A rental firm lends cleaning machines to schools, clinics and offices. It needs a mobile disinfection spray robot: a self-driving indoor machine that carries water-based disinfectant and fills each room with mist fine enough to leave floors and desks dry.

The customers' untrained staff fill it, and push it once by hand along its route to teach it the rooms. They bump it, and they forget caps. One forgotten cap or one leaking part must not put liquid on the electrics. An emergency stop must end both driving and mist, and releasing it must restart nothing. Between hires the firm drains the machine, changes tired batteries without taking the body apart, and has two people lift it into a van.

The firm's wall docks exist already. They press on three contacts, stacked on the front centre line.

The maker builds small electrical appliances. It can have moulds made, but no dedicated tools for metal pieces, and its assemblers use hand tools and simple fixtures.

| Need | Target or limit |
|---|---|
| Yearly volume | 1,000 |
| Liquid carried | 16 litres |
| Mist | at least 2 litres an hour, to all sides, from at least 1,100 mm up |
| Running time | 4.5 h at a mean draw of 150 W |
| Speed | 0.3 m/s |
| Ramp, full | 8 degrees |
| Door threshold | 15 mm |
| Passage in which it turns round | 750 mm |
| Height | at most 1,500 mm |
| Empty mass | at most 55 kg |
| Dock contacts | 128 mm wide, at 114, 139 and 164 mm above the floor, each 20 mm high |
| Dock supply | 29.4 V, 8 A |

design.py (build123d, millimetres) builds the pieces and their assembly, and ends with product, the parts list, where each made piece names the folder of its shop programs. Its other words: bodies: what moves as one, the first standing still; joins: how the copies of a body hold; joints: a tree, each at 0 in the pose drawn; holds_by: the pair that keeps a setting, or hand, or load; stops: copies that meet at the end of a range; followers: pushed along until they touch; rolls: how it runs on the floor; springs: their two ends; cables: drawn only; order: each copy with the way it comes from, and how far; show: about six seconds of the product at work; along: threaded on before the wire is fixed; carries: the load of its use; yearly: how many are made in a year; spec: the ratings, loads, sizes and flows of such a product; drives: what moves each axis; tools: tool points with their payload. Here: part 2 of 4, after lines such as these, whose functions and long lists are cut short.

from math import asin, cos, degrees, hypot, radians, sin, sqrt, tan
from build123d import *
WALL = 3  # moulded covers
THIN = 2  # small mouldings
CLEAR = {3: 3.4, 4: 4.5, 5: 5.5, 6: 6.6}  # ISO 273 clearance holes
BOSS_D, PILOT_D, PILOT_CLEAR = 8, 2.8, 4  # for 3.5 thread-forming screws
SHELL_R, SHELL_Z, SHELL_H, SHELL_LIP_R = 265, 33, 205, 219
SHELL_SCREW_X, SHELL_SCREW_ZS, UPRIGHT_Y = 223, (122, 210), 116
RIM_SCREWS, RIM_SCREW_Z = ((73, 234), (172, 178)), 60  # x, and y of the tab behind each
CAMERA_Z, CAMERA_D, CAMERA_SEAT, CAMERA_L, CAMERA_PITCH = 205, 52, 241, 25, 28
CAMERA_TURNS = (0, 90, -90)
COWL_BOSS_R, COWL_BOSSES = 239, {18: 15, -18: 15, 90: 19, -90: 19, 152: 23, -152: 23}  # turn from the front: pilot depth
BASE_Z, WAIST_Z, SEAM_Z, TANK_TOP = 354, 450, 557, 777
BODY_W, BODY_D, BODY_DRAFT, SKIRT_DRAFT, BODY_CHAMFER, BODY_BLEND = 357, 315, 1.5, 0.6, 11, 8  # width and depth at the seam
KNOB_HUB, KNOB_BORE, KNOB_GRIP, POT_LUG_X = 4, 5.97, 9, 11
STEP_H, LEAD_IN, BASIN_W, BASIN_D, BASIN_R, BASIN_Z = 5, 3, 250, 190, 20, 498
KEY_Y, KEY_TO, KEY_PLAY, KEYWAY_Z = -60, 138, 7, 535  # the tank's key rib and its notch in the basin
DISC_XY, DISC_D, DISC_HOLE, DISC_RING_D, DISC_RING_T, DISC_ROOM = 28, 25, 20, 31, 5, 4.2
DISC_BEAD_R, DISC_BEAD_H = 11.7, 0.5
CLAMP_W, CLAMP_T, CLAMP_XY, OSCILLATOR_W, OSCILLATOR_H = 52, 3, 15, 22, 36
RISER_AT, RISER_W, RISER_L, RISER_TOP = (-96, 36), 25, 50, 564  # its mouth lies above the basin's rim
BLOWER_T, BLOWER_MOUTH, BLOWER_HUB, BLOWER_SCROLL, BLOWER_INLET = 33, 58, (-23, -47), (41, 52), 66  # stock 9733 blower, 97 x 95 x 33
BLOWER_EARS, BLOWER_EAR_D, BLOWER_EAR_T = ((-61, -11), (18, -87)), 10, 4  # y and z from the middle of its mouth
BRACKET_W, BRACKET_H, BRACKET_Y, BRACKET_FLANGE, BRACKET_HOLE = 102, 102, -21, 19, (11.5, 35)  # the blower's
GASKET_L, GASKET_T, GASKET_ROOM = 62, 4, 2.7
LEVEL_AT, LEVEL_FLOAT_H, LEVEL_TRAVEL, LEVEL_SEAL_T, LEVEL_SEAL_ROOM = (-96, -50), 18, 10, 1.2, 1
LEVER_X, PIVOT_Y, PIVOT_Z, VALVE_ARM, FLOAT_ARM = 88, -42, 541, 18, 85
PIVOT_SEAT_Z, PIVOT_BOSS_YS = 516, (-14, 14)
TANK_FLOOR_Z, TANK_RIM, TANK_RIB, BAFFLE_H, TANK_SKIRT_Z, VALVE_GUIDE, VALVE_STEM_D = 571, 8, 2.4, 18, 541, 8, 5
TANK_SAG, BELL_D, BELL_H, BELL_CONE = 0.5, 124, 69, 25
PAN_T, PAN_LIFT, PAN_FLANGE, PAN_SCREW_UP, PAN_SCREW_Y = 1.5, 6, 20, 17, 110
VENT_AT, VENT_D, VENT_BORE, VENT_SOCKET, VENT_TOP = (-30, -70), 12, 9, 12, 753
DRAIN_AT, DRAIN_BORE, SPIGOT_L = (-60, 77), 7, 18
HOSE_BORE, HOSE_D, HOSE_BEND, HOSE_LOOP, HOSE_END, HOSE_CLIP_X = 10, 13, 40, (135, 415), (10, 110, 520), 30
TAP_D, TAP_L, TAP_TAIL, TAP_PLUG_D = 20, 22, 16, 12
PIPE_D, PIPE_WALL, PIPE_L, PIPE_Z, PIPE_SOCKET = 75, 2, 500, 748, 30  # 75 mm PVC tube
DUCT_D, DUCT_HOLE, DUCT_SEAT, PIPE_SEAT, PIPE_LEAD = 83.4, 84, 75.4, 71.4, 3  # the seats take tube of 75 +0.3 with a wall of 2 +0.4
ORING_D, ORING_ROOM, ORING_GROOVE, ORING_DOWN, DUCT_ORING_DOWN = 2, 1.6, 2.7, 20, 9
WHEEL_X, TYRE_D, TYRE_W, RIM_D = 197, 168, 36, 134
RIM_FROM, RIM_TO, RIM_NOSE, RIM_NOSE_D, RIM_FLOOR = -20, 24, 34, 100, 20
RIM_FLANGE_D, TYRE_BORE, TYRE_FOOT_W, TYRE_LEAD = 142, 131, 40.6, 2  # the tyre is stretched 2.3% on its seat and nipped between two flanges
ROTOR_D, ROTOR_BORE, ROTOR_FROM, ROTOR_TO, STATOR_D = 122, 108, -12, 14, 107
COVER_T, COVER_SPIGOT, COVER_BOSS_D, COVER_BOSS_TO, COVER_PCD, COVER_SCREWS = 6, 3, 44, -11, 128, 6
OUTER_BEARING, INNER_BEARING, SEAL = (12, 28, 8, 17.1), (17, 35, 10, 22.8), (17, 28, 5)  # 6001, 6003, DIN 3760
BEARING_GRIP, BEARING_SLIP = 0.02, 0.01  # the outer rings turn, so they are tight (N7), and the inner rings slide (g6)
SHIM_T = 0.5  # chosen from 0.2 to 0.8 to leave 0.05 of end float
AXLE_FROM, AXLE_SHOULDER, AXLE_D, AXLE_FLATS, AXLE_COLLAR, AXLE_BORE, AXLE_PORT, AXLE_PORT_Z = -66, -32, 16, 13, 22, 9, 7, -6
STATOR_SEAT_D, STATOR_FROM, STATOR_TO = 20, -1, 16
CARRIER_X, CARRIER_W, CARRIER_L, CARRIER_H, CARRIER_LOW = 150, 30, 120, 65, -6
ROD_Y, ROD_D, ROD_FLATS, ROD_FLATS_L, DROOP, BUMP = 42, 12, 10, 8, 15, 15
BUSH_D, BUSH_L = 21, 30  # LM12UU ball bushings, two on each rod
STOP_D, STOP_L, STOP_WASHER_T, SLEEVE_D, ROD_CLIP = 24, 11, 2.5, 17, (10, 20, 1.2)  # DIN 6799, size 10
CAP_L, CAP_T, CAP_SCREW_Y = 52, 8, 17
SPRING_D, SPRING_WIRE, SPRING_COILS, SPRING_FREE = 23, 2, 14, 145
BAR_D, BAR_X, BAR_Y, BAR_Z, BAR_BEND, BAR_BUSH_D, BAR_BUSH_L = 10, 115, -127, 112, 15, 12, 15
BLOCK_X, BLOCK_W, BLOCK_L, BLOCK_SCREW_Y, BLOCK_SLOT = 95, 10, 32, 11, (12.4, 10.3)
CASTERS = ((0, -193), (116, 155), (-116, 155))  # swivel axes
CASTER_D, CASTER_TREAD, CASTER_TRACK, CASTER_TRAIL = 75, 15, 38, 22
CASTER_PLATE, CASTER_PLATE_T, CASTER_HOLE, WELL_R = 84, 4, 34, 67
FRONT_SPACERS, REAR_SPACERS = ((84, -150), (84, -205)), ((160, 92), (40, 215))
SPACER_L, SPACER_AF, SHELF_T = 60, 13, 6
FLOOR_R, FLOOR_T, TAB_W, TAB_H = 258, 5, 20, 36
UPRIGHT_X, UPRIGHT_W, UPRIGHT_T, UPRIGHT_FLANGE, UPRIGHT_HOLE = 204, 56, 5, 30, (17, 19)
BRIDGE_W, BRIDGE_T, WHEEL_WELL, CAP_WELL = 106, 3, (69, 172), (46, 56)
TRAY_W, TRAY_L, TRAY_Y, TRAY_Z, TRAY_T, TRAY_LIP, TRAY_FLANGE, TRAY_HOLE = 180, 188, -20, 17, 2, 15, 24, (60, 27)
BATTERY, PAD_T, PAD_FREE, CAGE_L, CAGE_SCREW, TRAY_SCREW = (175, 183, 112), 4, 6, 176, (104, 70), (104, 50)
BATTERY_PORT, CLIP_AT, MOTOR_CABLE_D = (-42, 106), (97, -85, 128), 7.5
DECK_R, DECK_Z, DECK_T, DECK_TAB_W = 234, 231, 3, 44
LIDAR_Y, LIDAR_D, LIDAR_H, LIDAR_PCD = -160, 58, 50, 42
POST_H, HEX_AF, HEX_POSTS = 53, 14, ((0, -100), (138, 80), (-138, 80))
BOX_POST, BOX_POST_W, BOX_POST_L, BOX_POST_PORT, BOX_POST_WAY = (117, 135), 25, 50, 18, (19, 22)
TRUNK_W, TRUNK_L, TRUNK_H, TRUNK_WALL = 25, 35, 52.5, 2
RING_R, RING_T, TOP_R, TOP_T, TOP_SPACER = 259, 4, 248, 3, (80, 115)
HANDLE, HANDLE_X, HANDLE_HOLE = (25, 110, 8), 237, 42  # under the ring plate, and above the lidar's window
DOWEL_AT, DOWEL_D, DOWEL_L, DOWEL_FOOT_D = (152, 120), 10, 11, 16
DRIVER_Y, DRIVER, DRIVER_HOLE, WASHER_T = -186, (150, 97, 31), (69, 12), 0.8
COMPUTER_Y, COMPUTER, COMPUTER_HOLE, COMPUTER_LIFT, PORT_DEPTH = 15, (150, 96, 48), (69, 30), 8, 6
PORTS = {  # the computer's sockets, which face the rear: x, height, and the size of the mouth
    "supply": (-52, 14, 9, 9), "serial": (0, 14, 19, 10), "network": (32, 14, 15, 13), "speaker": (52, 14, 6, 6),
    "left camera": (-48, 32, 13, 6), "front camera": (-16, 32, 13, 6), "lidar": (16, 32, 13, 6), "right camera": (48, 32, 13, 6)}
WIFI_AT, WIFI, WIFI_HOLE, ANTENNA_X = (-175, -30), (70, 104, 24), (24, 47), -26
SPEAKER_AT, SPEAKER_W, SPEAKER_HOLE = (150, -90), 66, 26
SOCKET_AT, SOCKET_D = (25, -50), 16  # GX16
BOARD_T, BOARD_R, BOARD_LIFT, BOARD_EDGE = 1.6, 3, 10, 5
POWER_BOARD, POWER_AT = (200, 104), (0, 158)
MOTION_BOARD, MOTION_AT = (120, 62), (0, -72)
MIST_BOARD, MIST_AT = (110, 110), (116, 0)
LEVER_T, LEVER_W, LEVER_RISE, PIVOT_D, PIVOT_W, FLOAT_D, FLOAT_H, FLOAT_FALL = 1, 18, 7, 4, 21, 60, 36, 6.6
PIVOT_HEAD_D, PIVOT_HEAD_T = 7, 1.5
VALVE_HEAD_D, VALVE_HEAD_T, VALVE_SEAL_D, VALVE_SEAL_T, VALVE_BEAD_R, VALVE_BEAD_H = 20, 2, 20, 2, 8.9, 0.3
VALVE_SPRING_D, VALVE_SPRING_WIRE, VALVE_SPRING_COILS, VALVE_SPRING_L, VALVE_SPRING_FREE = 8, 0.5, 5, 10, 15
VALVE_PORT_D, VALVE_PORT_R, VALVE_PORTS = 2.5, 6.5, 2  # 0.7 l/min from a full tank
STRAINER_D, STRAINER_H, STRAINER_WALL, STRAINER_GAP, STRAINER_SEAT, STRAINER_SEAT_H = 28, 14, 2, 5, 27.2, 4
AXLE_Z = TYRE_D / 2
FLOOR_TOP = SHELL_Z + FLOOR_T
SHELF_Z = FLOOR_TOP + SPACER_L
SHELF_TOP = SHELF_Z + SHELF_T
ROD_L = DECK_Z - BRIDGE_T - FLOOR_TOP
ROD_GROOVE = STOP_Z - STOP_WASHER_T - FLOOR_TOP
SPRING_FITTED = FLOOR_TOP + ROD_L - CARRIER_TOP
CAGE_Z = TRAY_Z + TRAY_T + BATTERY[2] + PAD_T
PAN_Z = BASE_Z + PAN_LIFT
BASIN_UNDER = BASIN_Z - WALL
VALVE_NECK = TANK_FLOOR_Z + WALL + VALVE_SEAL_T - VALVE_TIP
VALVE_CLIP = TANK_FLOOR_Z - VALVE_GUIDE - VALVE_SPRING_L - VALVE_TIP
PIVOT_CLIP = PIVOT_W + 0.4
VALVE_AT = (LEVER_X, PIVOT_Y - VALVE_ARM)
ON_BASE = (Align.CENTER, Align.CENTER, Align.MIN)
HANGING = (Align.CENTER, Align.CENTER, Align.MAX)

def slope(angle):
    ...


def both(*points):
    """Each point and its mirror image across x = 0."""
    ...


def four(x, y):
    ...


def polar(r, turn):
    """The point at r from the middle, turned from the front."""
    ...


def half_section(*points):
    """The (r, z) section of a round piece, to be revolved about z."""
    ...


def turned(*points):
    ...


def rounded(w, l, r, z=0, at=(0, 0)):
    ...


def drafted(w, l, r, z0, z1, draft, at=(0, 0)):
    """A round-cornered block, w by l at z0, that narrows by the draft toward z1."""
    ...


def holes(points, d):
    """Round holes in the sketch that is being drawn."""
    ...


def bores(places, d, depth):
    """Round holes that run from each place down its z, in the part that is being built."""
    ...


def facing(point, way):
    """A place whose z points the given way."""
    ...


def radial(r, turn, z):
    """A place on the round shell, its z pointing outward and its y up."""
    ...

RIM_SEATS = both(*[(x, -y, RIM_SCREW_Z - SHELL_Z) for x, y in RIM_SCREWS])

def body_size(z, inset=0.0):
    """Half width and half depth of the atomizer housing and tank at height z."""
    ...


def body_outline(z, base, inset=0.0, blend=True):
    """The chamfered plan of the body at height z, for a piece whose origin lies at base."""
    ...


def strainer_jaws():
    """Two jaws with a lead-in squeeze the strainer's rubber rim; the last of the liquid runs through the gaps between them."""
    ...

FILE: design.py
def make_tank_floor(grooved=True):
    """Ribbed floor with a bell over the four fountains, the mist duct and pipe socket, the keyed skirt that dips into the basin, the valve's guide, and the vent's mouth and socket."""
    ledge, top, skirt = PIPE_Z - TANK_FLOOR_Z, PIPE_Z + PIPE_SOCKET - TANK_FLOOR_Z, TANK_SKIRT_Z - TANK_FLOOR_Z
    r, bell, seat, lean, neck = DUCT_D / 2, BELL_D / 2, DUCT_SEAT / 2, slope(0.6), BELL_H + BELL_CONE
    with BuildPart() as p:
        add(drafted(BASIN_W - 2, BASIN_D - 2, BASIN_R - 1, 0, skirt, 1))
        chamfer(p.edges().group_by(Axis.Z)[0], 1.2)
        add(drafted(BASIN_W - 8, BASIN_D - 8, BASIN_R - 4, 0, skirt, -1), mode=Mode.SUBTRACT)
        with BuildPart():
            loft([body_outline(TANK_FLOOR_Z + z, TANK_FLOOR_Z, THIN + 0.1) for z in (-TANK_RIM, WALL)])
            loft([body_outline(TANK_FLOOR_Z + z, TANK_FLOOR_Z, THIN + WALL - 0.2) for z in (-TANK_RIM, 0)], mode=Mode.SUBTRACT)
        # the outer ribs come to bear on the housing as the tank fills, so that the valve keeps its height; over the lever none is deep
        for turn in range(0, 180, 45):
            across, slant = turn != 0, cos(radians(45)) if turn % 90 else 1
            add(drafted(2 * body_size(TANK_FLOOR_Z, WALL + 0.7)[across] / slant, TANK_RIB, 0.5, 0, SEAM_Z + STEP_H + TANK_SAG - TANK_FLOOR_Z, 0.8), rotation=(0, 0, turn))
            if across:
                add(drafted((BASIN_D - 5) / slant, TANK_RIB, 0.5, 0, -BAFFLE_H, 0.8), rotation=(0, 0, turn))
        key = KEY_TO - BASIN_W / 2 + WALL
        add(drafted(key, TANK_RIB, 0.5, 0, skirt, 0.8, (KEY_TO - key / 2, KEY_Y)))  # turned round, the tank stands on it, and the valve stays shut
        add(turned((0, -BAFFLE_H), (bell - 0.2, -BAFFLE_H), (bell, 0), (bell - BELL_H * lean, BELL_H), (r + (top - neck) * lean, neck), (r, top), (0, top)))
        add(turned((0, -BAFFLE_H), (bell - WALL + BAFFLE_H * lean, -BAFFLE_H), (bell - WALL - BELL_H * lean, BELL_H - 1), (r - WALL + (top - neck) * lean, neck - 1), (r - WALL + (top - ledge + WALL) * lean, ledge - WALL),
                   (seat - 2.6, ledge - WALL), (seat - 2.6, ledge), (seat, ledge), (seat + (PIPE_SOCKET - 2) * lean, top - 2), (seat + 1.2, top), (0, top)), mode=Mode.SUBTRACT)
        if grooved:
            with Locations((0, 0, top - DUCT_ORING_DOWN)):
                Cylinder(PIPE_D / 2 + ORING_ROOM, ORING_GROOVE, mode=Mode.SUBTRACT)  # for an O-ring 75 x 2
        with Locations(VALVE_AT):
            Cone(4.3, 4.5, VALVE_GUIDE, align=HANGING)
            add(turned(*[(VALVE_BEAD_R + u, WALL + h) for u, h in ((-0.6, 0), (0.6, 0), (0.25, VALVE_BEAD_H), (-0.25, VALVE_BEAD_H))]))  # the seat, which bites into the seal
        with Locations((*VALVE_AT, WALL)):
            add(strainer_jaws())
        vent, bore, mouth = VENT_D / 2 + 0.02, VENT_BORE / 2, WALL + VENT_SOCKET
        with Locations(VENT_AT):
            add(turned((0, skirt), (bore + THIN, skirt), (bore + THIN + 0.3, 0), (vent + THIN + 0.2, WALL), (vent + THIN, mouth), (0, mouth)))
            add(turned((0, skirt), (bore, skirt), (bore - 0.3, WALL), (vent, WALL), (vent + 0.12, mouth), (0, mouth)), mode=Mode.SUBTRACT)
        bores([(*VALVE_AT, WALL)], VALVE_STEM_D + 0.4, WALL + VALVE_GUIDE)
        bores([Pos(*VALVE_AT, WALL) * place for place in PolarLocations(VALVE_PORT_R, VALVE_PORTS).locations], VALVE_PORT_D, WALL)
    return p.part


def make_vent_pipe():
    return make_ring(VENT_BORE, VENT_D, VENT_TOP - TANK_FLOOR_Z - WALL)


def make_strainer():
    """Cap over the poppet, which keeps grit off its seat; the mesh in its windows is not drawn"""
    with BuildPart() as p:
        Cylinder(STRAINER_D / 2, STRAINER_H, align=ON_BASE)
        Cylinder(STRAINER_D / 2 - STRAINER_WALL, STRAINER_H - STRAINER_WALL, align=ON_BASE, mode=Mode.SUBTRACT)
        with Locations((0, 0, 1)):
            with PolarLocations(STRAINER_D / 2, 8):
                Box(4 * STRAINER_WALL, STRAINER_GAP, STRAINER_H - 3, align=ON_BASE, mode=Mode.SUBTRACT)
    return p.part


def make_valve_stem():
    """Poppet; it stands on its tip. One groove takes a DIN 6799 clip of size 4, the other keeps the seal under the head."""
    r, neck, clip = VALVE_STEM_D / 2, VALVE_NECK, VALVE_CLIP
    return turned((0, 0), (r - 0.5, 0), (r, 0.5), (r, clip - 0.7), (2, clip - 0.7), (2, clip + 0.05), (r, clip + 0.05), (r, neck - VALVE_SEAL_T), (2, neck - VALVE_SEAL_T), (2, neck),
                  (VALVE_HEAD_D / 2, neck), (VALVE_HEAD_D / 2, neck + VALVE_HEAD_T), (0, neck + VALVE_HEAD_T))


def bent(plane, t, width, *points):
    """A strip of sheet folded at right angles along the given middle line, with an inside radius of one thickness; the plane cuts its middle."""
    points = [Vector(point) for point in points]
    lefts = [Vector(0, 0, 1).cross(b - a).normalized() * t / 2 for a, b in zip(points, points[1:])]
    shifts = [lefts[0], *[a + b for a, b in zip(lefts, lefts[1:])], lefts[-1]]
    sides = [[point + shift * side for point, shift in zip(points, shifts)] for side in (-1, 1)]
    with BuildPart() as p:
        with BuildSketch(plane) as section:
            Polygon(*sides[0], *sides[1][::-1], align=None)
            for k, (a, b) in enumerate(zip(lefts, lefts[1:]), 1):
                for side, radius in zip(sides, (2 * t, t) if a.cross(b).Z > 0 else (t, 2 * t)):
                    fillet(section.vertices().sort_by_distance(side[k])[0], radius)
        extrude(amount=width / 2, both=True)
    return p.part


def make_float_lever():
    """Its origin is the pivot; the tail lifts the poppet when the float sinks."""
    x, z = (LEVER_W - LEVER_T) / 2, LEVER_RISE - LEVER_T / 2
    with BuildPart() as p:
        with BuildSketch(Plane.XY.offset(LEVER_RISE - LEVER_T)):
            with Locations((0, (FLOAT_ARM - VALVE_ARM + 2) / 2)):
                RectangleRounded(LEVER_W - 4 * LEVER_T, FLOAT_ARM + VALVE_ARM + 14, 3)
            holes([(0, FLOAT_ARM)], CLEAR[4])
        extrude(amount=LEVER_T)
        add(bent(Plane.XZ, LEVER_T, 14, (-x, -6), (-x, z), (x, z), (x, -6)))
        bores([facing((LEVER_W, 0, 0), (1, 0, 0))], PIVOT_D + 0.3, 2 * LEVER_W)
    return p.part


def make_pivot_bracket():
    x, pivot = (PIVOT_W - LEVER_T) / 2, PIVOT_Z - PIVOT_SEAT_Z
    with BuildPart() as p:
        with BuildSketch():
            RectangleRounded(PIVOT_W - 4 * LEVER_T, 2 * PIVOT_BOSS_YS[1] + 14, 3)
        extrude(amount=LEVER_T)
        add(bent(Plane.XZ, LEVER_T, 14, (-x, pivot + 6), (-x, LEVER_T / 2), (x, LEVER_T / 2), (x, pivot + 6)))
        bores([facing((PIVOT_W, 0, pivot), (1, 0, 0))], PIVOT_D + 0.2, 2 * PIVOT_W)
        bores([(0, y, LEVER_T) for y in PIVOT_BOSS_YS], PILOT_CLEAR, LEVER_T)
    return p.part


def make_pivot_pin():
    """Its head lies under z = 0. The groove takes a DIN 6799 clip of size 3.2."""
    r, clip = PIVOT_D / 2 - 0.02, PIVOT_CLIP
    return turned((0, -PIVOT_HEAD_T), (PIVOT_HEAD_D / 2, -PIVOT_HEAD_T), (PIVOT_HEAD_D / 2, 0), (r, 0), (r, clip), (1.6, clip), (1.6, clip + 0.65), (r, clip + 0.65), (r, clip + 1.8), (r - 0.4, clip + 2.2), (0, clip + 2.2))


def make_float():
    with BuildPart() as p:
        Cylinder(FLOAT_D / 2, FLOAT_H, align=HANGING)
        fillet(p.edges().filter_by(GeomType.CIRCLE), 2)
        bores([(0, 0, 0)], 4, 11)
    return p.part


def make_oscillator():
    """The transducer's holder: a flange that presses the seal, and the finned case of its self-tuning oscillator. It hangs from z = 0."""
    with BuildPart() as p:
        with BuildSketch():
            RectangleRounded(CLAMP_W, CLAMP_W, 4)
            holes(four(CLAMP_XY, CLAMP_XY), PILOT_CLEAR)
        extrude(amount=-CLAMP_T)
        Box(CLAMP_W, OSCILLATOR_W, CLAMP_T + OSCILLATOR_H, align=HANGING)
        bores([(0, 0, 0)], DISC_HOLE, CLAMP_T)
        with Locations(*[(0, side * OSCILLATOR_W / 2, -CLAMP_T - 3) for side in (1, -1)]):
            with GridLocations(6, 1, 8, 1):
                Box(3.5, 8, OSCILLATOR_H, align=HANGING, mode=Mode.SUBTRACT)
    return p.part


def make_transducer():
    with BuildPart() as p:
        Cylinder(DISC_D / 2, 1.2)
    return p.part


def make_transducer_seal():
    """Only its two beads are squeezed."""
    a, b, c, h = DISC_HOLE / 2, DISC_D / 2, DISC_RING_D / 2, DISC_RING_T / 2
    face = h - DISC_BEAD_H
    upper = [(c, face), (DISC_BEAD_R + 0.8, face), (DISC_BEAD_R + 0.3, h), (DISC_BEAD_R - 0.3, h), (DISC_BEAD_R - 0.8, face), (a, face), (a, 0.6), (b, 0.6)]
    return turned(*upper, *[(r, -z) for r, z in upper[::-1]])


def make_drain_hose():
    """Lies in a loop inside the housing. With the grille off, its end pulls out 270, past the cowl and over a jug."""
    (x, low), (_, y, z) = HOSE_LOOP, HOSE_END
    with BuildPart() as p:
        with BuildLine() as way:
            FilletPolyline((*DRAIN_AT, BASIN_UNDER), (*DRAIN_AT, low), (x, y, low), (x, y, z), HOSE_END, radius=HOSE_BEND)
        with BuildSketch(Plane((*DRAIN_AT, BASIN_UNDER))):
            Circle(HOSE_D / 2)
            Circle(HOSE_BORE / 2, mode=Mode.SUBTRACT)
        sweep(path=way.wire())
    return p.part


def make_hose_clip():
    """Its jaws lie round the x axis and open toward +y; its pad is stuck on the basin's rear wall."""
    back = HOSE_END[1] - BASIN_D / 2 - WALL + (SEAM_Z + STEP_H + 1 - HOSE_END[2]) * slope(BODY_DRAFT)
    with BuildPart() as p:
        with BuildSketch(Plane.YZ):
            with Locations((-back, 0)):
                Rectangle(2, 24, align=(Align.MIN, Align.CENTER))
                Rectangle(back, 4, align=(Align.MIN, Align.CENTER))
            Circle(HOSE_D / 2 + 1.5)
            Circle(HOSE_D / 2, mode=Mode.SUBTRACT)
            Rectangle(HOSE_D, 0.85 * HOSE_D, align=(Align.MIN, Align.CENTER), mode=Mode.SUBTRACT)
        extrude(amount=8, both=True)
    return p.part


def make_drain_tap():
    """Its origin lies on the hose's end, and its spout points to +z."""
    bore, tail, r, end = DRAIN_BORE / 2, HOSE_BORE / 2 - 0.02, TAP_D / 2, TAP_L + TAP_TAIL
    with BuildPart() as p:
        revolve(half_section((bore, -TAP_TAIL), (tail - 0.5, -TAP_TAIL), (tail, 2 - TAP_TAIL), (tail, 0), (r, 0), (r, TAP_L), (tail + 0.5, TAP_L), (tail, end), (bore, end)), Axis.Z)
        bores([facing((0, r, TAP_L / 2), (0, 1, 0))], TAP_PLUG_D + 0.04, r + TAP_PLUG_D / 2)
    return p.part


def make_tap_lever():
    """The tap's plug with its lever, shut. Its origin is the tap's."""
    top = TAP_D / 2 + 1
    with BuildPart() as p:
        with Locations(facing((0, top, TAP_L / 2), (0, 1, 0))):
            Cylinder(TAP_PLUG_D / 2, top + TAP_PLUG_D / 2, align=HANGING)
        with BuildSketch(Plane.XZ.offset(-top)):
            with Locations((0, TAP_L / 2)):
                SlotOverall(28, 5)
        extrude(amount=-9)
        bores([facing((TAP_PLUG_D, 0, TAP_L / 2), (1, 0, 0))], DRAIN_BORE, 2 * TAP_PLUG_D)
    return p.part


def make_blower():
    """Its origin is the middle of its bare mouth. It draws air at -x, and its two ears lie flush with the closed side."""
    (y, z), (first, last), half = BLOWER_HUB, BLOWER_SCROLL, BLOWER_T / 2
    scroll = [Vector(y, z) + Vector(0, first + (last - first) * k / 6).rotate(Axis.Z, 45 * k) for k in range(7)]
    with BuildPart() as p:
        with BuildSketch(Plane.YZ):
            with BuildLine():
                for k in (0, 2, 4):
                    ThreePointArc(*scroll[k : k + 3])
                Line(scroll[-1], scroll[0])
            make_face()
            Rectangle(BLOWER_MOUTH, -z, align=(Align.CENTER, Align.MAX))
        extrude(amount=half, both=True)
        with BuildSketch(Plane.YZ.offset(half)):
            for ear in BLOWER_EARS:
                SlotCenterPoint((Vector(ear) + Vector(y, z)) / 2, ear, BLOWER_EAR_D)
            holes(BLOWER_EARS, CLEAR[4])
        extrude(amount=-BLOWER_EAR_T)
        Box(BLOWER_T - 2 * THIN, BLOWER_MOUTH - 2 * THIN, -z, align=HANGING, mode=Mode.SUBTRACT)
        bores([facing((-half, y, z), (-1, 0, 0))], BLOWER_INLET, BLOWER_T - THIN)
        with Locations(facing((half - THIN, y, z), (-1, 0, 0))):
            Cylinder(17, 24, align=ON_BASE)
    return p.part


def make_blower_bracket():
    """Hangs under the basin, and holds the blower by its ears with its mouth on the gasket. Its origin lies under the flange, in the leg's outer face."""
    t = PAN_T / 2
    with BuildPart() as p:
        add(bent(Plane.XZ, PAN_T, BRACKET_W, (t, PAN_T - BRACKET_H), (t, t), (BRACKET_FLANGE, t)))
        bores([(BRACKET_HOLE[0], side * BRACKET_HOLE[1], PAN_T) for side in (1, -1)], PILOT_CLEAR, PAN_T)
        bores([facing((PAN_T, y - BRACKET_Y, z + PAN_T - GASKET_ROOM), (1, 0, 0)) for y, z in BLOWER_EARS], 5.4, PAN_T)  # M4 clinch nuts
    return p.part


def make_blower_gasket():
    """Closed-cell foam, stuck under the riser; the blower's mouth squeezes it by a third."""
    with BuildPart() as p:
        with BuildSketch():
            RectangleRounded(BLOWER_T, GASKET_L, 1)
            RectangleRounded(RISER_W, RISER_L, 3, mode=Mode.SUBTRACT)
        extrude(amount=GASKET_T)
    return p.part


def make_level_stem():
    top = 4 + LEVEL_FLOAT_H + LEVEL_TRAVEL
    return turned((0, -12), (4, -12), (4, 0), (8, 0), (8, 4), (3.5, 4), (3.5, top), (6, top), (6, top + 2), (0, top + 2))


def make_potentiometer():
    """Its origin is the face that bears on the inside of the wall."""
    with BuildPart() as p:
        add(turned((0, -12), (12, -12), (12, 0), (5, 0), (5, 8), (3.05, 8), (3.05, -4), (0, -4)))
        with Locations((POT_LUG_X, 0)):
            Box(1.2, 2.5, 1.8, align=ON_BASE)
    return p.part


def make_potentiometer_shaft():
    with BuildPart() as p:
        add(turned((0, -4), (3, -4), (3, 17), (2.5, 17.5), (0, 17.5)))
        with Locations((0, 0, 10)):
            Box(8, 1, 8, align=ON_BASE, mode=Mode.SUBTRACT)
    return p.part


def board_holes(size, at=(0, 0)):
    return [(at[0] + x, at[1] + y) for x in (size[0] / 2 - BOARD_EDGE, 0, BOARD_EDGE - size[0] / 2) for y in (size[1] / 2 - BOARD_EDGE, BOARD_EDGE - size[1] / 2)]


def pan_nuts():
    """The places of the clinch nuts on the inside of the pan's flanges."""
    x = body_size(PAN_Z + PAN_FLANGE, WALL)[0] - PAN_T
    return [facing((side * x, y, PAN_SCREW_UP - PAN_LIFT), (-side, 0, 0)) for side in (1, -1) for y in (-PAN_SCREW_Y, 0, PAN_SCREW_Y)]


def make_bottom_pan():
    a, b = body_size(PAN_Z + PAN_FLANGE, WALL)
    x = a - PAN_T / 2
    with BuildPart() as p:
        with BuildSketch():
            RectangleRounded(2 * (a - 2 * PAN_T), 2 * b - 1, 14)
        extrude(amount=PAN_T)
        add(bent(Plane.XZ, PAN_T, 2 * PAN_SCREW_Y + 40, (-x, PAN_FLANGE), (-x, PAN_T / 2), (x, PAN_T / 2), (x, PAN_FLANGE)))
        with BuildSketch():
            for points, d in ((four(*DOWEL_AT), CLEAR[5]), (both(SOCKET_AT), SOCKET_D + 0.2), (PAN_STANDOFFS, 4.2)):
                with Locations(*points):
                    Circle(d / 2)
        extrude(amount=PAN_T, mode=Mode.SUBTRACT)
        bores(pan_nuts(), 4.2, PAN_T)
    return p.part


def make_dowel():
    """Foot and locating pin of the atomizer; its origin lies on the top plate."""
    r, foot = DOWEL_D / 2, DOWEL_FOOT_D / 2
    return turned((0, -DOWEL_L), (r - 1.5, -DOWEL_L), (r, 3 - DOWEL_L), (r, 0), (foot, 0), (foot, PAN_LIFT), (2.5, PAN_LIFT), (2.5, PAN_LIFT - 10), (2.1, PAN_LIFT - 10), (2.1, PAN_LIFT - 12.5), (0, PAN_LIFT - 13.8))


def make_socket():
    """GX16 panel socket; its flange lies under z = 0."""
    return turned((0, -3), (6.5, -3), (6.5, -9), (8, -9), (8, -2), (9.5, -2), (9.5, 0), (8, 0), (8, 8), (5, 8), (5, 13), (0, 13))


def make_plug():
    return turned((0, -38), (5, -38), (7.5, -28), (7.5, -14), (9.5, -14), (9.5, -3), (8, -3), (8, -9), (6.4, -9), (6.4, -3), (0, -3))


def board(size):
    with BuildPart() as p:
        with BuildSketch():
            RectangleRounded(*size, BOARD_R)
            holes(board_holes(size), 3.2)
        extrude(amount=BOARD_T)
    return p.part


def make_power_board():
    return board(POWER_BOARD)


def make_motion_board():
    return board(MOTION_BOARD)


def make_mist_board():
    return board(MIST_BOARD)


# ---------------------------------------------------------------- hub motor

COVER_HOLES = [polar(COVER_PCD / 2, k * 360 / COVER_SCREWS) for k in range(COVER_SCREWS)]


def make_wheel_hub(tapped=True):
    """The tyre's seat is knurled, and ends at a flange; the cover is the other flange."""
    r, bore, seat, bottom = RIM_D / 2, ROTOR_D / 2, (OUTER_BEARING[1] - BEARING_GRIP) / 2, RIM_FLOOR + OUTER_BEARING[2]
    with BuildPart() as p:
        revolve(half_section((0, RIM_NOSE), (RIM_NOSE_D / 2, RIM_NOSE), (RIM_FLANGE_D / 2, RIM_TO), (RIM_FLANGE_D / 2, -RIM_FROM), (r, -RIM_FROM), (r, RIM_FROM + 0.5), (r - 0.5, RIM_FROM),
                             (bore + 0.5, RIM_FROM), (bore, RIM_FROM + 0.5), (bore, ROTOR_TO), (bore - 4, ROTOR_TO), (bore - 4, RIM_FLOOR),
                             (seat + 0.5, RIM_FLOOR), (seat, RIM_FLOOR + 0.5), (seat, bottom), (seat - 3, bottom), (seat - 3, bottom + 2), (0, bottom + 2)), Axis.Z)
        if tapped:
            with Locations(*[(x, y, RIM_FROM) for x, y in COVER_HOLES]):
                add(turned((0, 0), (1.5, 0), (1.5, 8), (1.25, 8), (1.25, 10), (0, 10.75)), mode=Mode.SUBTRACT)
    return p.part


def make_hub_cover(drilled=True):
    r, spigot, boss, seat, back = RIM_FLANGE_D / 2, ROTOR_D / 2 - 0.02, COVER_BOSS_D / 2, (INNER_BEARING[1] - BEARING_GRIP) / 2, RIM_FROM - COVER_T
    inner, shoulder = RIM_FROM + COVER_SPIGOT, COVER_BOSS_TO - INNER_BEARING[2]
    with BuildPart() as p:
        revolve(half_section((SEAL[1] / 2, back), (r - 0.5, back), (r, back + 0.5), (r, RIM_FROM), (spigot, RIM_FROM), (spigot, inner - 0.5), (spigot - 0.5, inner), (boss, inner), (boss, COVER_BOSS_TO - 0.5),
                             (boss - 0.5, COVER_BOSS_TO), (seat + 0.5, COVER_BOSS_TO), (seat, COVER_BOSS_TO - 0.5), (seat, shoulder), (SEAL[1] / 2, shoulder)), Axis.Z)
        if drilled:
            bores([(x, y, RIM_FROM) for x, y in COVER_HOLES], CLEAR[3], COVER_T)
    return p.part


def make_axle(machined=True):
    """Fixed hollow axle: two flats for the clamp, a knurled seat for the stator, and two ports, for the phases and for the sensors' lead."""
    a, b, c, d, e = AXLE_D / 2, (INNER_BEARING[0] - BEARING_SLIP) / 2, AXLE_COLLAR / 2, STATOR_SEAT_D / 2 + 0.01, (OUTER_BEARING[0] - BEARING_SLIP) / 2
    end = RIM_FLOOR + OUTER_BEARING[2]
    with BuildPart() as p:
        revolve(half_section((AXLE_BORE / 2, AXLE_FROM), (a - 0.5, AXLE_FROM), (a, AXLE_FROM + 0.5), (a, AXLE_SHOULDER), (b, AXLE_SHOULDER + 1), (b, COVER_BOSS_TO + SHIM_T), (c, COVER_BOSS_TO + SHIM_T), (c, STATOR_FROM), (d, STATOR_FROM),
                             (d, STATOR_TO - 1), (d - 1, STATOR_TO), (a, STATOR_TO), (a, RIM_FLOOR), (e, RIM_FLOOR), (e, end - 0.5), (e - 0.5, end), (0, end), (0, 0.7), (AXLE_BORE / 2, -2)), Axis.Z)
        if machined:
            with Locations(*both((AXLE_FLATS / 2 + 2, 0, AXLE_SHOULDER))):
                Box(4, AXLE_D, AXLE_SHOULDER - AXLE_FROM, align=HANGING, mode=Mode.SUBTRACT)
            bores([facing((0, c, AXLE_PORT_Z), (0, 1, 0))], AXLE_PORT, 2 * c)
    return p.part


def make_tyre():
    """As moulded: its bore, with a lead-in, is smaller than the seat, and its foot wider than the room between the flanges."""
    bore, flange, foot = TYRE_BORE / 2, RIM_FLANGE_D / 2, TYRE_FOOT_W / 2
    outer = [(bore, foot - TYRE_LEAD), (bore + TYRE_LEAD, foot), (flange, foot), (flange + 4, TYRE_W / 2), (TYRE_D / 2, TYRE_W / 2)]
    with BuildPart() as p:
        revolve(half_section(*outer, *[(r, -z) for r, z in outer[::-1]]), Axis.Z)
        fillet(p.edges().filter_by(GeomType.CIRCLE).group_by(SortBy.RADIUS)[-1], 4)
    return p.part


def make_stator():
    """Wound stator of 27 teeth on its carrier."""
    with BuildPart() as p:
        revolve(half_section((STATOR_SEAT_D / 2, STATOR_FROM), (16, STATOR_FROM), (16, 4), (36, 4), (36, ROTOR_FROM + 1), (40, ROTOR_FROM + 1), (40, ROTOR_TO - 1), (36, ROTOR_TO - 1), (36, 9), (16, 9), (16, STATOR_TO), (STATOR_SEAT_D / 2, STATOR_TO)), Axis.Z)
        with Locations((0, 0, (ROTOR_FROM + ROTOR_TO) / 2)):
            with PolarLocations(45, 27):
                Box(11, 8, 32)
            with PolarLocations(STATOR_D / 2 - 1.8, 27):
                Box(3, 10, ROTOR_TO - ROTOR_FROM - 2)
    return p.part


def make_encoder_board():
    with BuildPart() as p:
        add(turned((24, -12.6), (34, -12.6), (34, -11), (24, -11)))
        with Locations((0, 0, -11)):
            with PolarLocations(29, 3):
                Cylinder(2.5, 15, align=ON_BASE)
    return p.part

def make_magnet_ring():
    """Back iron with 30 magnets."""
    with BuildPart() as p:
        add(make_ring(ROTOR_BORE, ROTOR_D - 0.1, ROTOR_TO - ROTOR_FROM))
        with PolarLocations(ROTOR_BORE / 2, 30):
            Box(6, 1.5, ROTOR_TO - ROTOR_FROM, align=ON_BASE, mode=Mode.SUBTRACT)
    return p.part


# ---------------------------------------------------------------- suspension and casters


BAR_SEAT = facing((-CARRIER_W / 2, 0, BAR_Z - AXLE_Z), (-1, 0, 0))


def make_carrier():
    """Its origin lies on the axle, which the cap clamps on its flats in the channel. The springs stand on the land over the bushings.."""
    seat, way, bar = BUSH_D / 2, ROD_D / 2 + 0.5, BAR_BUSH_D / 2
    with BuildPart() as p:
        with BuildSketch(Plane.XY.offset(CARRIER_LOW)):
            Rectangle(CARRIER_W, CARRIER_L)
        extrude(amount=CARRIER_H)
        with Locations((0, ROD_Y, CARRIER_LOW), (0, -ROD_Y, CARRIER_LOW)):
            add(turned((0, 0), (seat + 0.4, 0), (seat, 0.4), (seat, 2 * BUSH_L), (way, 2 * BUSH_L), (way, CARRIER_H), (0, CARRIER_H)), mode=Mode.SUBTRACT)
        with Locations(BAR_SEAT):
            add(turned((0, 0), (bar + 0.4, 0), (bar, -0.4), (bar, -BAR_BUSH_L - 1), (bar - 0.15, -BAR_BUSH_L - 1), (bar - 0.15, -BAR_BUSH_L - 2), (0, -BAR_BUSH_L - 2)), mode=Mode.SUBTRACT)
        with Locations((0, 0, AXLE_FLATS / 2)):
            Box(CARRIER_W, AXLE_D + 0.1, AXLE_D, align=HANGING, mode=Mode.SUBTRACT)
        with Locations(*[(0, side * CAP_SCREW_Y, CARRIER_LOW) for side in (1, -1)]):
            add(turned((0, 0), (3, 0), (3, 15), (2.5, 15), (2.5, 19), (0, 20.5)), mode=Mode.SUBTRACT)
    return p.part


def make_axle_cap():
    """Bears on the axle's flat and stays clear of the carrier."""
    with BuildPart() as p:
        with BuildSketch():
            RectangleRounded(CARRIER_W, CAP_L, 4)
            holes([(0, CAP_SCREW_Y), (0, -CAP_SCREW_Y)], CLEAR[6])
        extrude(amount=CAP_T)
    return p.part


def tapped_end(z, way):
    """The (r, z) points of an M6 hole that runs from the end z of a turned piece, from its mouth to its point."""
    return [(3, z), (3, z + way * 13), (2.5, z + way * 13), (2.5, z + way * 16), (0, z + way * 17.5)]


def make_guide_rod():
    """Hardened and ground shaft, with spanner flats at its foot, and a groove for the clip that keeps the springs shut in when the unit is out.."""
    r, groove, low = ROD_D / 2, ROD_CLIP[0] / 2, ROD_GROOVE - ROD_CLIP[2] - 0.05
    with BuildPart() as p:
        revolve(half_section(*tapped_end(0, 1)[::-1], (r - 0.5, 0), (r, 0.5), (r, low), (groove, low), (groove, ROD_GROOVE), (r, ROD_GROOVE), (r, ROD_L - 0.5), (r - 0.5, ROD_L), *tapped_end(ROD_L, -1)), Axis.Z)
        with Locations(*both((ROD_FLATS / 2 + 1, 0))):
            Box(2, ROD_D, ROD_FLATS_L, align=ON_BASE, mode=Mode.SUBTRACT)
    return p.part


def make_ball_bushing():
    """Its seat takes retaining compound."""
    with BuildPart() as p:
        add(make_ring(ROD_D + 0.04, BUSH_D - 0.03, BUSH_L))
        with Locations((0, 0, 3.5), (0, 0, BUSH_L - 4.8)):
            add(make_ring(BUSH_D - 1, BUSH_D, 1.3), mode=Mode.SUBTRACT)
    return p.part


def make_anti_roll_bar():
    """Lets both wheels rise together, and resists with 15 N/mm when one rises alone. Its origin lies between its tips.."""
    right = [(CARRIER_X, 0), (BAR_X, 0), (BAR_X, BAR_Y)]
    with BuildPart() as p:
        with BuildLine() as way:
            FilletPolyline(*right, *[(-x, y) for x, y in right[::-1]], radius=BAR_BEND)
        with BuildSketch(Plane.YZ.offset(CARRIER_X)):
            Circle(BAR_D / 2)
        sweep(path=way.wire())
        chamfer([edge for end in (0, -1) for edge in p.faces().sort_by(Axis.X)[end].edges()], 0.5)
    return p.part


BLOCK_H = BAR_Z - SHELF_TOP
BLOCK_HOLES = [facing((x, 0, BLOCK_W / 2), (0, 1, 0)) for x in (BLOCK_SCREW_Y, -BLOCK_SCREW_Y)]


def make_bar_block(drilled=True):
    """Half a bearing for the anti-roll bar."""
    with BuildPart() as p:
        with BuildSketch():
            Rectangle(BLOCK_L, BLOCK_H, align=(Align.CENTER, Align.MAX))
            SlotOverall(*BLOCK_SLOT, mode=Mode.SUBTRACT)
        extrude(amount=BLOCK_W)
        if drilled:
            bores(BLOCK_HOLES, CLEAR[4], BLOCK_H)
    return p.part


def make_wheel_spring():
    return make_ring(SPRING_D - 2 * SPRING_WIRE, SPRING_D, SPRING_FITTED)


def make_valve_spring():
    return make_ring(VALVE_SPRING_D - 2 * VALVE_SPRING_WIRE, VALVE_SPRING_D, VALVE_SPRING_L)


def make_valve_seal():
    return make_ring(3.6, VALVE_SEAL_D, VALVE_SEAL_T)


def make_caster_plate():
    """The caster's pieces have their origin on the floor, under the swivel."""
    with BuildPart() as p:
        with BuildSketch(Plane.XY.offset(SHELF_Z)):
            RectangleRounded(CASTER_PLATE, CASTER_PLATE, 8)
            holes(four(CASTER_HOLE, CASTER_HOLE), CLEAR[6])
        extrude(amount=-CASTER_PLATE_T)
        add(turned((0, SHELF_Z - 1), (25, SHELF_Z - 1), (25, 86), (6, 86), (6, 72), (0, 72)))
    return p.part


def make_caster_fork():
    with BuildPart() as p:
        with BuildSketch(Plane.YZ):
            with Locations((CASTER_TRAIL, CASTER_D / 2)):
                Circle(29)
            Polygon((-6, 30), (50, 45), (22, 79), (-22, 79), align=None)
        extrude(amount=(CASTER_TRACK - CASTER_TREAD - 1) / 2, both=True)
        add(turned((0, 78), (25, 78), (25, 86), (0, 86)))
        bores([(0, 0, 86)], 12.1, 15)
        bores([facing((20, CASTER_TRAIL, CASTER_D / 2), (1, 0, 0))], 8.1, 40)
    return p.part


def make_caster_wheels():
    r, a, b = CASTER_D / 2, (CASTER_TRACK - CASTER_TREAD) / 2, (CASTER_TRACK + CASTER_TREAD) / 2
    with BuildPart() as p:
        revolve(half_section((0, 0), (4, 0), (4, a), (r, a), (r, b), (r - 9, b), (r - 11, b - 2), (0, b - 2)), Axis.Z)
        fillet(p.edges().filter_by(GeomType.CIRCLE).group_by(SortBy.RADIUS)[-1], 4)
        mirror(about=Plane.XY)
    return p.part


# ---------------------------------------------------------------- frame

SHELF_SPACERS = both(*FRONT_SPACERS, *REAR_SPACERS)
CASTER_SCREWS = [[(cx + x, cy + y) for x, y in four(CASTER_HOLE, CASTER_HOLE)] for cx, cy in CASTERS]
CAGE_SCREWS, TRAY_SCREWS = [[(x, TRAY_Y + y) for x, y in four(*screw)] for screw in (CAGE_SCREW, TRAY_SCREW)]
DRIVER_SCREWS = [(x, DRIVER_Y + y) for x, y in four(*DRIVER_HOLE)]
COMPUTER_SCREWS = [(x, COMPUTER_Y + y) for x, y in four(*COMPUTER_HOLE)]
DECK_SCREWS, BRIDGE_SCREWS = [four(UPRIGHT_X + side * UPRIGHT_HOLE[0], UPRIGHT_Y - UPRIGHT_HOLE[1]) for side in (-1, 1)]
FOOT_SCREWS = DECK_SCREWS + BRIDGE_SCREWS
BOX_POST_SCREWS = both(*[(BOX_POST[0], BOX_POST[1] + side * BOX_POST_PORT) for side in (1, -1)])
LIDAR_SCREWS = [(x, LIDAR_Y + y) for x, y in (polar(LIDAR_PCD / 2, turn) for turn in (0, 120, 240))]
WIFI_SCREWS = [(WIFI_AT[0] + x, WIFI_AT[1] + y) for x, y in four(*WIFI_HOLE)]
SPEAKER_SCREWS = [(SPEAKER_AT[0] + x, SPEAKER_AT[1] + y) for x, y in four(SPEAKER_HOLE, SPEAKER_HOLE)]
BLOCK_SCREWS = [(x, BAR_Y + y) for x, y in four(BLOCK_X, BLOCK_SCREW_Y)]
HANDLE_SCREWS = four(HANDLE_X, HANDLE_HOLE)
CAGE_STANDOFFS, PAN_STANDOFFS, POWER_SPACERS = board_holes(MOTION_BOARD, MOTION_AT), board_holes(MIST_BOARD, MIST_AT), board_holes(POWER_BOARD, POWER_AT)
TRUNK_AT, TRUNK_WAY = (BOX_POST[0] + (BOX_POST_W + TRUNK_W) / 2, BOX_POST[1]), (TRUNK_W - 2 * TRUNK_WALL, TRUNK_L - 2 * TRUNK_WALL)


def make_floor_plate(tapped=True):
    """Wells for the casters, wells through which wheels and battery come out below, and four tabs for the front shell.."""
    nose = RIM_SCREWS[0][1] - 2 * FLOOR_T
    with BuildPart() as p:
        with BuildSketch():
            Circle(FLOOR_R)
            with Locations((0, -nose)):
                Rectangle(2 * FLOOR_R, 60, align=(Align.CENTER, Align.MAX), mode=Mode.SUBTRACT)
            x, y = RIM_SCREWS[1]
            with Locations(*both((x + 20 - TAB_W / 2 - FLOOR_T, 2 * FLOOR_T - y))):
                Rectangle(40, 60, align=(Align.CENTER, Align.MAX), mode=Mode.SUBTRACT)
            with Locations(*both((x - TAB_W / 2 - FLOOR_T / 2, 2 * FLOOR_T - y))):
                SlotOverall(3 * FLOOR_T, FLOOR_T, rotation=90, mode=Mode.SUBTRACT)
            holes(CASTERS, 2 * WELL_R)
            for x, y in CASTERS[1:]:
                with Locations(Pos(x, y) * Rot(0, 0, -degrees(asin(x / hypot(x, y))))):
                    Rectangle(90, 80, align=(Align.CENTER, Align.MIN), mode=Mode.SUBTRACT)
            with Locations(*both((WHEEL_X + 3.5, 0))):
                RectangleRounded(*WHEEL_WELL, 8, mode=Mode.SUBTRACT)
            with Locations(*both((CARRIER_X + 1, 0))):
                RectangleRounded(*CAP_WELL, 5, mode=Mode.SUBTRACT)
            with Locations((BATTERY_PORT[0], TRAY_Y + TRAY_L / 2)):
                RectangleRounded(28, 50, 5, mode=Mode.SUBTRACT)
            with Locations((0, TRAY_Y)):
                RectangleRounded(TRAY_W + 2, TRAY_L + 3, 5, mode=Mode.SUBTRACT)
            holes(SHELF_SPACERS + four(CARRIER_X, ROD_Y), CLEAR[6])
            holes(FOOT_SCREWS, CLEAR[5])
        extrude(amount=FLOOR_T)
        for x, y, z in RIM_SEATS:
            add(bent(Plane.YZ.offset(x), FLOOR_T, TAB_W, (y + 3 * FLOOR_T, FLOOR_T / 2), (y + FLOOR_T / 2, FLOOR_T / 2), (y + FLOOR_T / 2, TAB_H)))
        if tapped:
            bores([facing(seat, (0, -1, 0)) for seat in RIM_SEATS], 4, FLOOR_T)
            bores([(x, y, FLOOR_T) for x, y in CAGE_SCREWS + TRAY_SCREWS], 5, FLOOR_T)
    return p.part


def upright_tapped():
    """Place and size of each tapped hole in an upright."""
    return ([(facing((x, 0, z - FLOOR_TOP), (0, -1, 0)), 4) for x, z in both(*[(SHELL_SCREW_X - UPRIGHT_X, z) for z in SHELL_SCREW_ZS])]
            + [(facing((x, y, z), (0, 0, way)), 5) for x, y in both(UPRIGHT_HOLE) for z, way in ((0, -1), (ROD_L, 1))])


def make_upright(tapped=True):
    """A channel that carries bridge, deck and shell."""
    t = UPRIGHT_T / 2
    with BuildPart() as p:
        add(bent(Plane.YZ, UPRIGHT_T, UPRIGHT_W, (UPRIGHT_FLANGE, t), (t, t), (t, ROD_L - t), (UPRIGHT_FLANGE, ROD_L - t)))
        for place, d in upright_tapped() * tapped:
            bores([place], d, UPRIGHT_T)
    return p.part


def make_bridge():
    """Spans a wheel from upright to upright, and takes the rods and the springs."""
    out = UPRIGHT_X + UPRIGHT_W / 2 - CARRIER_X
    with BuildPart() as p:
        with BuildSketch():
            with Locations((out - BRIDGE_W / 2, 0)):
                RectangleRounded(BRIDGE_W, 2 * (UPRIGHT_Y - 2 * UPRIGHT_T), 6)
            holes([(0, ROD_Y), (0, -ROD_Y)], CLEAR[6])
            holes([(x - CARRIER_X, y) for x, y in FOOT_SCREWS if x > 0], CLEAR[5])
            holes([(HEX_POSTS[1][0] - CARRIER_X, side * HEX_POSTS[1][1]) for side in (1, -1)], 13)
        extrude(amount=BRIDGE_T)
    return p.part


def make_front_shelf(tapped=True):
    """Carries the front caster below, the motor driver above, and the anti-roll bar on two ears.."""
    front, back, ear, end = DRIVER_Y - DRIVER[1] / 2 - 1.5, DRIVER_Y + DRIVER[1] / 2 + 1.5, BLOCK_W / 2 + 2, BAR_Y + BLOCK_L / 2 + 1
    right = [(BLOCK_X - ear, front), (BLOCK_X + ear, FRONT_SPACERS[1][1] - 10), (BLOCK_X + ear, end), (BLOCK_X - ear, end), (BLOCK_X - ear, back)]
    with BuildPart() as p:
        with BuildSketch() as outline:
            Polygon(*right, *[(-x, y) for x, y in right[::-1]], align=None)
            fillet(outline.vertices(), 4)
            holes(both(*FRONT_SPACERS), CLEAR[6])
            if tapped:
                holes(CASTER_SCREWS[0], 6)
                holes(DRIVER_SCREWS + BLOCK_SCREWS, 4)
        extrude(amount=SHELF_T)
    return p.part


def make_rear_shelf(tapped=True):
    """Carries both rear casters below, and the power board above, behind the hatch.."""
    right = [(110, 102), (140, 80), (172, 80), (172, 170), (156, 200), (56, 228)]
    with BuildPart() as p:
        with BuildSketch() as outline:
            Polygon(*right, *[(-x, y) for x, y in right[::-1]], align=None)
            fillet(outline.vertices(), 10)
            holes(both(*REAR_SPACERS), CLEAR[6])
            if tapped:
                holes(CASTER_SCREWS[1] + CASTER_SCREWS[2], 6)
                holes(POWER_SPACERS, 3)
        extrude(amount=SHELF_T)
    return p.part


def make_battery_tray():
    """Screwed under the floor plate by two flanges; it comes off with the battery on it."""
    x, y, t, flange = (TRAY_W - TRAY_T) / 2, (TRAY_L - TRAY_T) / 2, TRAY_T / 2, SHELL_Z - TRAY_Z - TRAY_T / 2
    out = TRAY_W / 2 + TRAY_FLANGE
    with BuildPart() as p:
        add(bent(Plane.XZ, TRAY_T, TRAY_L - 6 * TRAY_T, (-out, flange), (-x, flange), (-x, t), (x, t), (x, flange), (out, flange)))
        add(bent(Plane.YZ, TRAY_T, TRAY_W - 16 * TRAY_T, (-y, TRAY_LIP), (-y, t), (y, t), (y, TRAY_LIP)))
        bores([(x, y, flange + t) for x, y in four(*CAGE_SCREW) + four(*TRAY_SCREW)], CLEAR[5], TRAY_T)
        bores([facing((x, -TRAY_L / 2, z - TRAY_Z), (0, -1, 0)) for x, z in both(TRAY_HOLE)], 4, TRAY_T)
    return p.part


def make_battery_cage():
    """Holds the battery down, and carries the computer and the motion board. Its origin lies under its top.."""
    x, t, foot, out = (TRAY_W - TRAY_T) / 2, TRAY_T / 2, FLOOR_TOP + TRAY_T / 2 - CAGE_Z, TRAY_W / 2 + TRAY_FLANGE
    with BuildPart() as p:
        add(bent(Plane.XZ, TRAY_T, CAGE_L, (-out, foot), (-x, foot), (-x, t), (x, t), (x, foot), (out, foot)))
        bores([(x, y, foot + t) for x, y in four(*CAGE_SCREW) + four(*TRAY_SCREW)], CLEAR[5], TRAY_T)
        for points, d in ((CAGE_STANDOFFS, 4.2), (COMPUTER_SCREWS, 7.1)):
            bores([(x, y - TRAY_Y, TRAY_T) for x, y in points], d, TRAY_T)
    return p.part


def make_battery_pad():
    with BuildPart() as p:
        with BuildSketch():
            RectangleRounded(BATTERY[0] - 50, BATTERY[1] - 30, 6)
        extrude(amount=PAD_FREE)
    return p.part


def cable_ways():
    """The openings of the right rear post and the trunking, in the sketch that is being drawn."""
    with Locations(BOX_POST):
        RectangleRounded(*BOX_POST_WAY, 3, mode=Mode.SUBTRACT)
    with Locations(TRUNK_AT):
        RectangleRounded(*TRUNK_WAY, 3, mode=Mode.SUBTRACT)


def make_deck():
    """Floor of the lidar slot; three tabs hang from it for the cameras."""
    y, low, level = DECK_T / 2 - CAMERA_SEAT, CAMERA_Z - DECK_Z - 16, CAMERA_Z - DECK_Z
    with BuildPart() as p:
        with BuildSketch():
            Circle(DECK_R)
            holes(HEX_POSTS, CLEAR[6])
            holes(BOX_POST_SCREWS + DECK_SCREWS, CLEAR[5])
            holes(four(CARRIER_X, ROD_Y) + [(0, LIDAR_Y)], 13)
            holes(LIDAR_SCREWS, CLEAR[3])
            cable_ways()
        extrude(amount=DECK_T)
        for turn in CAMERA_TURNS:
            add(bent(Plane.YZ.rotated((0, 0, turn)), DECK_T, DECK_TAB_W, (y + 12, DECK_T / 2), (y, DECK_T / 2), (y, low)))
            bores([radial(CAMERA_SEAT, turn, level) * Pos(side * CAMERA_PITCH / 2, 0) for side in (1, -1)], CLEAR[3], DECK_T)
            bores([radial(CAMERA_SEAT, turn, level)], 14, DECK_T)
    return p.part


def make_hex_post():
    with BuildPart() as p:
        with BuildSketch():
            RegularPolygon(HEX_AF / 2, 6, major_radius=False)
        extrude(amount=POST_H)
        for z, way in ((0, 1), (POST_H, -1)):
            add(turned((0, z), *tapped_end(z, way)), mode=Mode.SUBTRACT)
    return p.part


def box_post_section():
    with BuildSketch() as section:
        RectangleRounded(BOX_POST_W, BOX_POST_L, 1)
        RectangleRounded(*BOX_POST_WAY, 3, mode=Mode.SUBTRACT)
    return section.sketch


def make_box_post():
    """Aluminium section with a way for cables."""
    with BuildPart() as p:
        extrude(box_post_section(), POST_H)
        for z, way in ((0, 1), (POST_H, -1)):
            with Locations((0, BOX_POST_PORT), (0, -BOX_POST_PORT)):
                add(turned((0, z), (2.5, z), (2.5, z + way * 12), (2.1, z + way * 12), (2.1, z + way * 15), (0, z + way * 16.3)), mode=Mode.SUBTRACT)
    return p.part


def make_trunking():
    with BuildPart() as p:
        with BuildSketch():
            Rectangle(TRUNK_W, TRUNK_L)
            Rectangle(*TRUNK_WAY, mode=Mode.SUBTRACT)
        extrude(amount=TRUNK_H)
    return p.part


def make_ring_plate(tapped=True):
    """Ceiling of the lidar slot."""
    with BuildPart() as p:
        with BuildSketch():
            Circle(RING_R)
            holes([*HEX_POSTS, *four(*TOP_SPACER)], CLEAR[6])
            holes(BOX_POST_SCREWS, CLEAR[5])
            cable_ways()
            holes(HANDLE_SCREWS, CLEAR[4])
            for k, length in enumerate((30, 46, 52, 46, 30)):
                with Locations((SPEAKER_AT[0], SPEAKER_AT[1] + 9 * (k - 2))):
                    SlotOverall(length, 5, mode=Mode.SUBTRACT)
            if tapped:
                holes(WIFI_SCREWS + SPEAKER_SCREWS, 3)
        extrude(amount=RING_T)
    return p.part


def make_handle():
    """Hangs under the ring plate; fingers reach under it through the lidar slot. Its origin lies on its top."""
    w, l, t = HANDLE
    with BuildPart() as p:
        with BuildSketch():
            RectangleRounded(w, l, 5)
        extrude(amount=-t)
        fillet(p.faces().sort_by(Axis.Z)[0].edges(), 3)
        with Locations(*[facing((0, y, -t), (0, 0, -1)) for y in (HANDLE_HOLE, -HANDLE_HOLE)]):
            CounterSinkHole(CLEAR[4] / 2, 4.52, depth=t + 1, counter_sink_angle=90)
    return p.part


def make_top_plate():
    """The atomizer stands on it, its dowels in four holes.."""
    with BuildPart() as p:
        with BuildSketch():
            Circle(TOP_R)
            with Locations((0, TOP_R)):
                RectangleRounded(140, 2 * (TOP_R - 172), 10, mode=Mode.SUBTRACT)  # for the switches
            RectangleRounded(230, 150, 20, mode=Mode.SUBTRACT)  # for the plugs
            holes(BOX_POST_SCREWS, 12)  # for the screwdriver
            holes(HEX_POSTS, 18)
            holes([(WIFI_AT[0] + ANTENNA_X, WIFI_AT[1])], 18)
            holes(four(*DOWEL_AT), DOWEL_D + 0.5)
            holes(four(*TOP_SPACER), CLEAR[6])
            holes([polar(COWL_BOSS_R, turn) for turn in COWL_BOSSES], PILOT_CLEAR)
        extrude(amount=TOP_T)
    return p.part


# ---------------------------------------------------------------- bought electrics


def make_battery():
    with BuildPart() as p:
        Box(*BATTERY, align=ON_BASE)
        fillet(p.edges(), 4)
        with Locations((BATTERY_PORT[0], BATTERY[1] / 2, BATTERY_PORT[1] - TRAY_Z - TRAY_T)):
            Box(18, 20, 9)  # outlet of its lead
    return p.part


def flanged_box(size, hole, hole_d, fins=0):
    """A case on a 2 mm base plate that stands out on the sides where its screw holes are."""
    w, l, h = size
    case = (2 * hole[0] - 14, l) if w - 2 * hole[0] < l - 2 * hole[1] else (w, 2 * hole[1] - 10)
    with BuildPart() as p:
        with BuildSketch():
            RectangleRounded(w, l, 3)
            holes(four(*hole), hole_d)
        extrude(amount=2)
        extrude(rounded(*case, 3), h)
        if fins:
            with Locations((0, 0, h)):
                with GridLocations(case[0] / (fins + 1), 1, fins, 1):
                    Box(5, l, 8, align=HANGING, mode=Mode.SUBTRACT)
    return p.part


def make_motor_driver():
    return flanged_box(DRIVER, DRIVER_HOLE, CLEAR[4])


def make_computer():
    with BuildPart() as p:
        add(flanged_box(COMPUTER, COMPUTER_HOLE, CLEAR[4], fins=13))
        for x, z, w, h in PORTS.values():
            with Locations((x, COMPUTER[1] / 2, z)):
                Box(w, 2 * PORT_DEPTH, h, mode=Mode.SUBTRACT)
    return p.part


def make_wifi_unit():
    with BuildPart() as p:
        add(flanged_box(WIFI, WIFI_HOLE, CLEAR[3]))
        with Locations((ANTENNA_X, 0, WIFI[2])):
            Cone(5, 4, 85, align=ON_BASE)
    return p.part


def make_speaker():
    with BuildPart() as p:
        with BuildSketch():
            RectangleRounded(SPEAKER_W, SPEAKER_W, 6)
            holes(four(SPEAKER_HOLE, SPEAKER_HOLE), CLEAR[3])
        extrude(amount=2)
        add(turned((0, 2), (31, 2), (18, 16), (20, 16), (20, 28), (0, 28)))
        Cone(28, 10, 12, align=ON_BASE, mode=Mode.SUBTRACT)
    return p.part


def make_lidar():
    r = LIDAR_D / 2
    with BuildPart() as p:
        revolve(half_section((0, 0), (r, 0), (r - 3, 28), (r - 4, 28), (r - 4.5, 42), (r - 3.5, 42), (r - 4, LIDAR_H), (0, LIDAR_H)), Axis.Z)
        bores([(x, y - LIDAR_Y, 7) for x, y in LIDAR_SCREWS], 3, 7)
    return p.part


def make_switch_body():
    """22 mm operator; its origin lies on the panel's face."""
    return turned((0, -38), (10.5, -38), (10.5, -14), (11, -14), (11, 0), (15, 0), (15, 4), (13, 6), (7.05, 6), (7.05, -10), (0, -10))


def make_stop_button():
    with BuildPart() as p:
        revolve(half_section((0, -6), (7, -6), (7, 10), (19, 14), (19, 22), (0, 24)), Axis.Z)
        fillet(p.edges().filter_by(GeomType.CIRCLE).group_by(SortBy.RADIUS)[-1], 2)
    return p.part


def make_power_key():
    with BuildPart() as p:
        add(turned((0, -10), (7, -10), (7, 7), (0, 7)))
        with BuildSketch(Plane.YZ):
            with Locations((0, 15)):
                RectangleRounded(20, 17, 5)
        extrude(amount=1.5, both=True)
    return p.part


# ---------------------------------------------------------------- standard parts


def make_ring(bore, d, h):
    return turned((bore / 2, 0), (d / 2, 0), (d / 2, h), (bore / 2, h))


def screw(d, length, *head, tip=None):
    """A screw from the (r, z) points of its head, with a hexagon socket."""
    tip = tip or (0.38 * d, 0.1 * d)
    with BuildPart() as p:
        revolve(half_section((0, -length), (tip[0], -length), (d / 2, tip[1] - length), *head, (0, head[-1][1])), Axis.Z)
        with BuildSketch(Plane.XY.offset(head[-1][1])):
            RegularPolygon(0.36 * d, 6)
        extrude(amount=-0.35 * d, mode=Mode.SUBTRACT)
    return p.part


def make_button_screw(d, length):
    return screw(d, length, (d / 2, 0), (r := {3: 2.85, 4: 3.8, 5: 4.75, 6: 5.25}[d], 0), (r, 0.08 * d), (0.9 * r, 0.22 * d), (0.42 * d, 0.55 * d))


def make_cap_screw(d, length):
    return screw(d, length, (d / 2, 0), (r := {3: 2.75, 6: 5}[d], 0), (r, 0.9 * d), (0.9 * r, d))


def make_countersunk_screw(d, length):
    return screw(d, length, (d / 2, -0.62 * d), (1.12 * d, 0))


def make_tapping_screw(length):
    return screw(3.5, length, (1.75, 0), (3.3, 0), (3.3, 1.7), (2.25, 2.9), tip=(0.35, 2.8))


def make_nut(d, flats, h):
    with BuildPart() as p:
        with BuildSketch():
            RegularPolygon(flats / 2, 6, major_radius=False)
            Circle(d / 2, mode=Mode.SUBTRACT)
        extrude(amount=h)
    return p.part


def make_spacer():
    with BuildPart() as p:
        add(make_nut(5, SPACER_AF, SPACER_L))
        bores([(0, 0, 14), (0, 0, SPACER_L)], 6, 14)
    return p.part


def make_board_spacer():
    """It stands on z = 0, and its stud points down."""
    with BuildPart() as p:
        add(make_nut(3, 5.5, BOARD_LIFT))
        add(turned((0, -6), (1.5, -6), (1.5, 3), (0, 3)))
    return p.part


def make_clip(groove, d, t):
    """DIN 6799; it is open toward +x."""
    with BuildPart() as p:
        add(make_ring(groove, d, t))
        Box(d, 0.85 * groove, t, align=(Align.MIN, Align.CENTER, Align.MIN), mode=Mode.SUBTRACT)
    return p.part
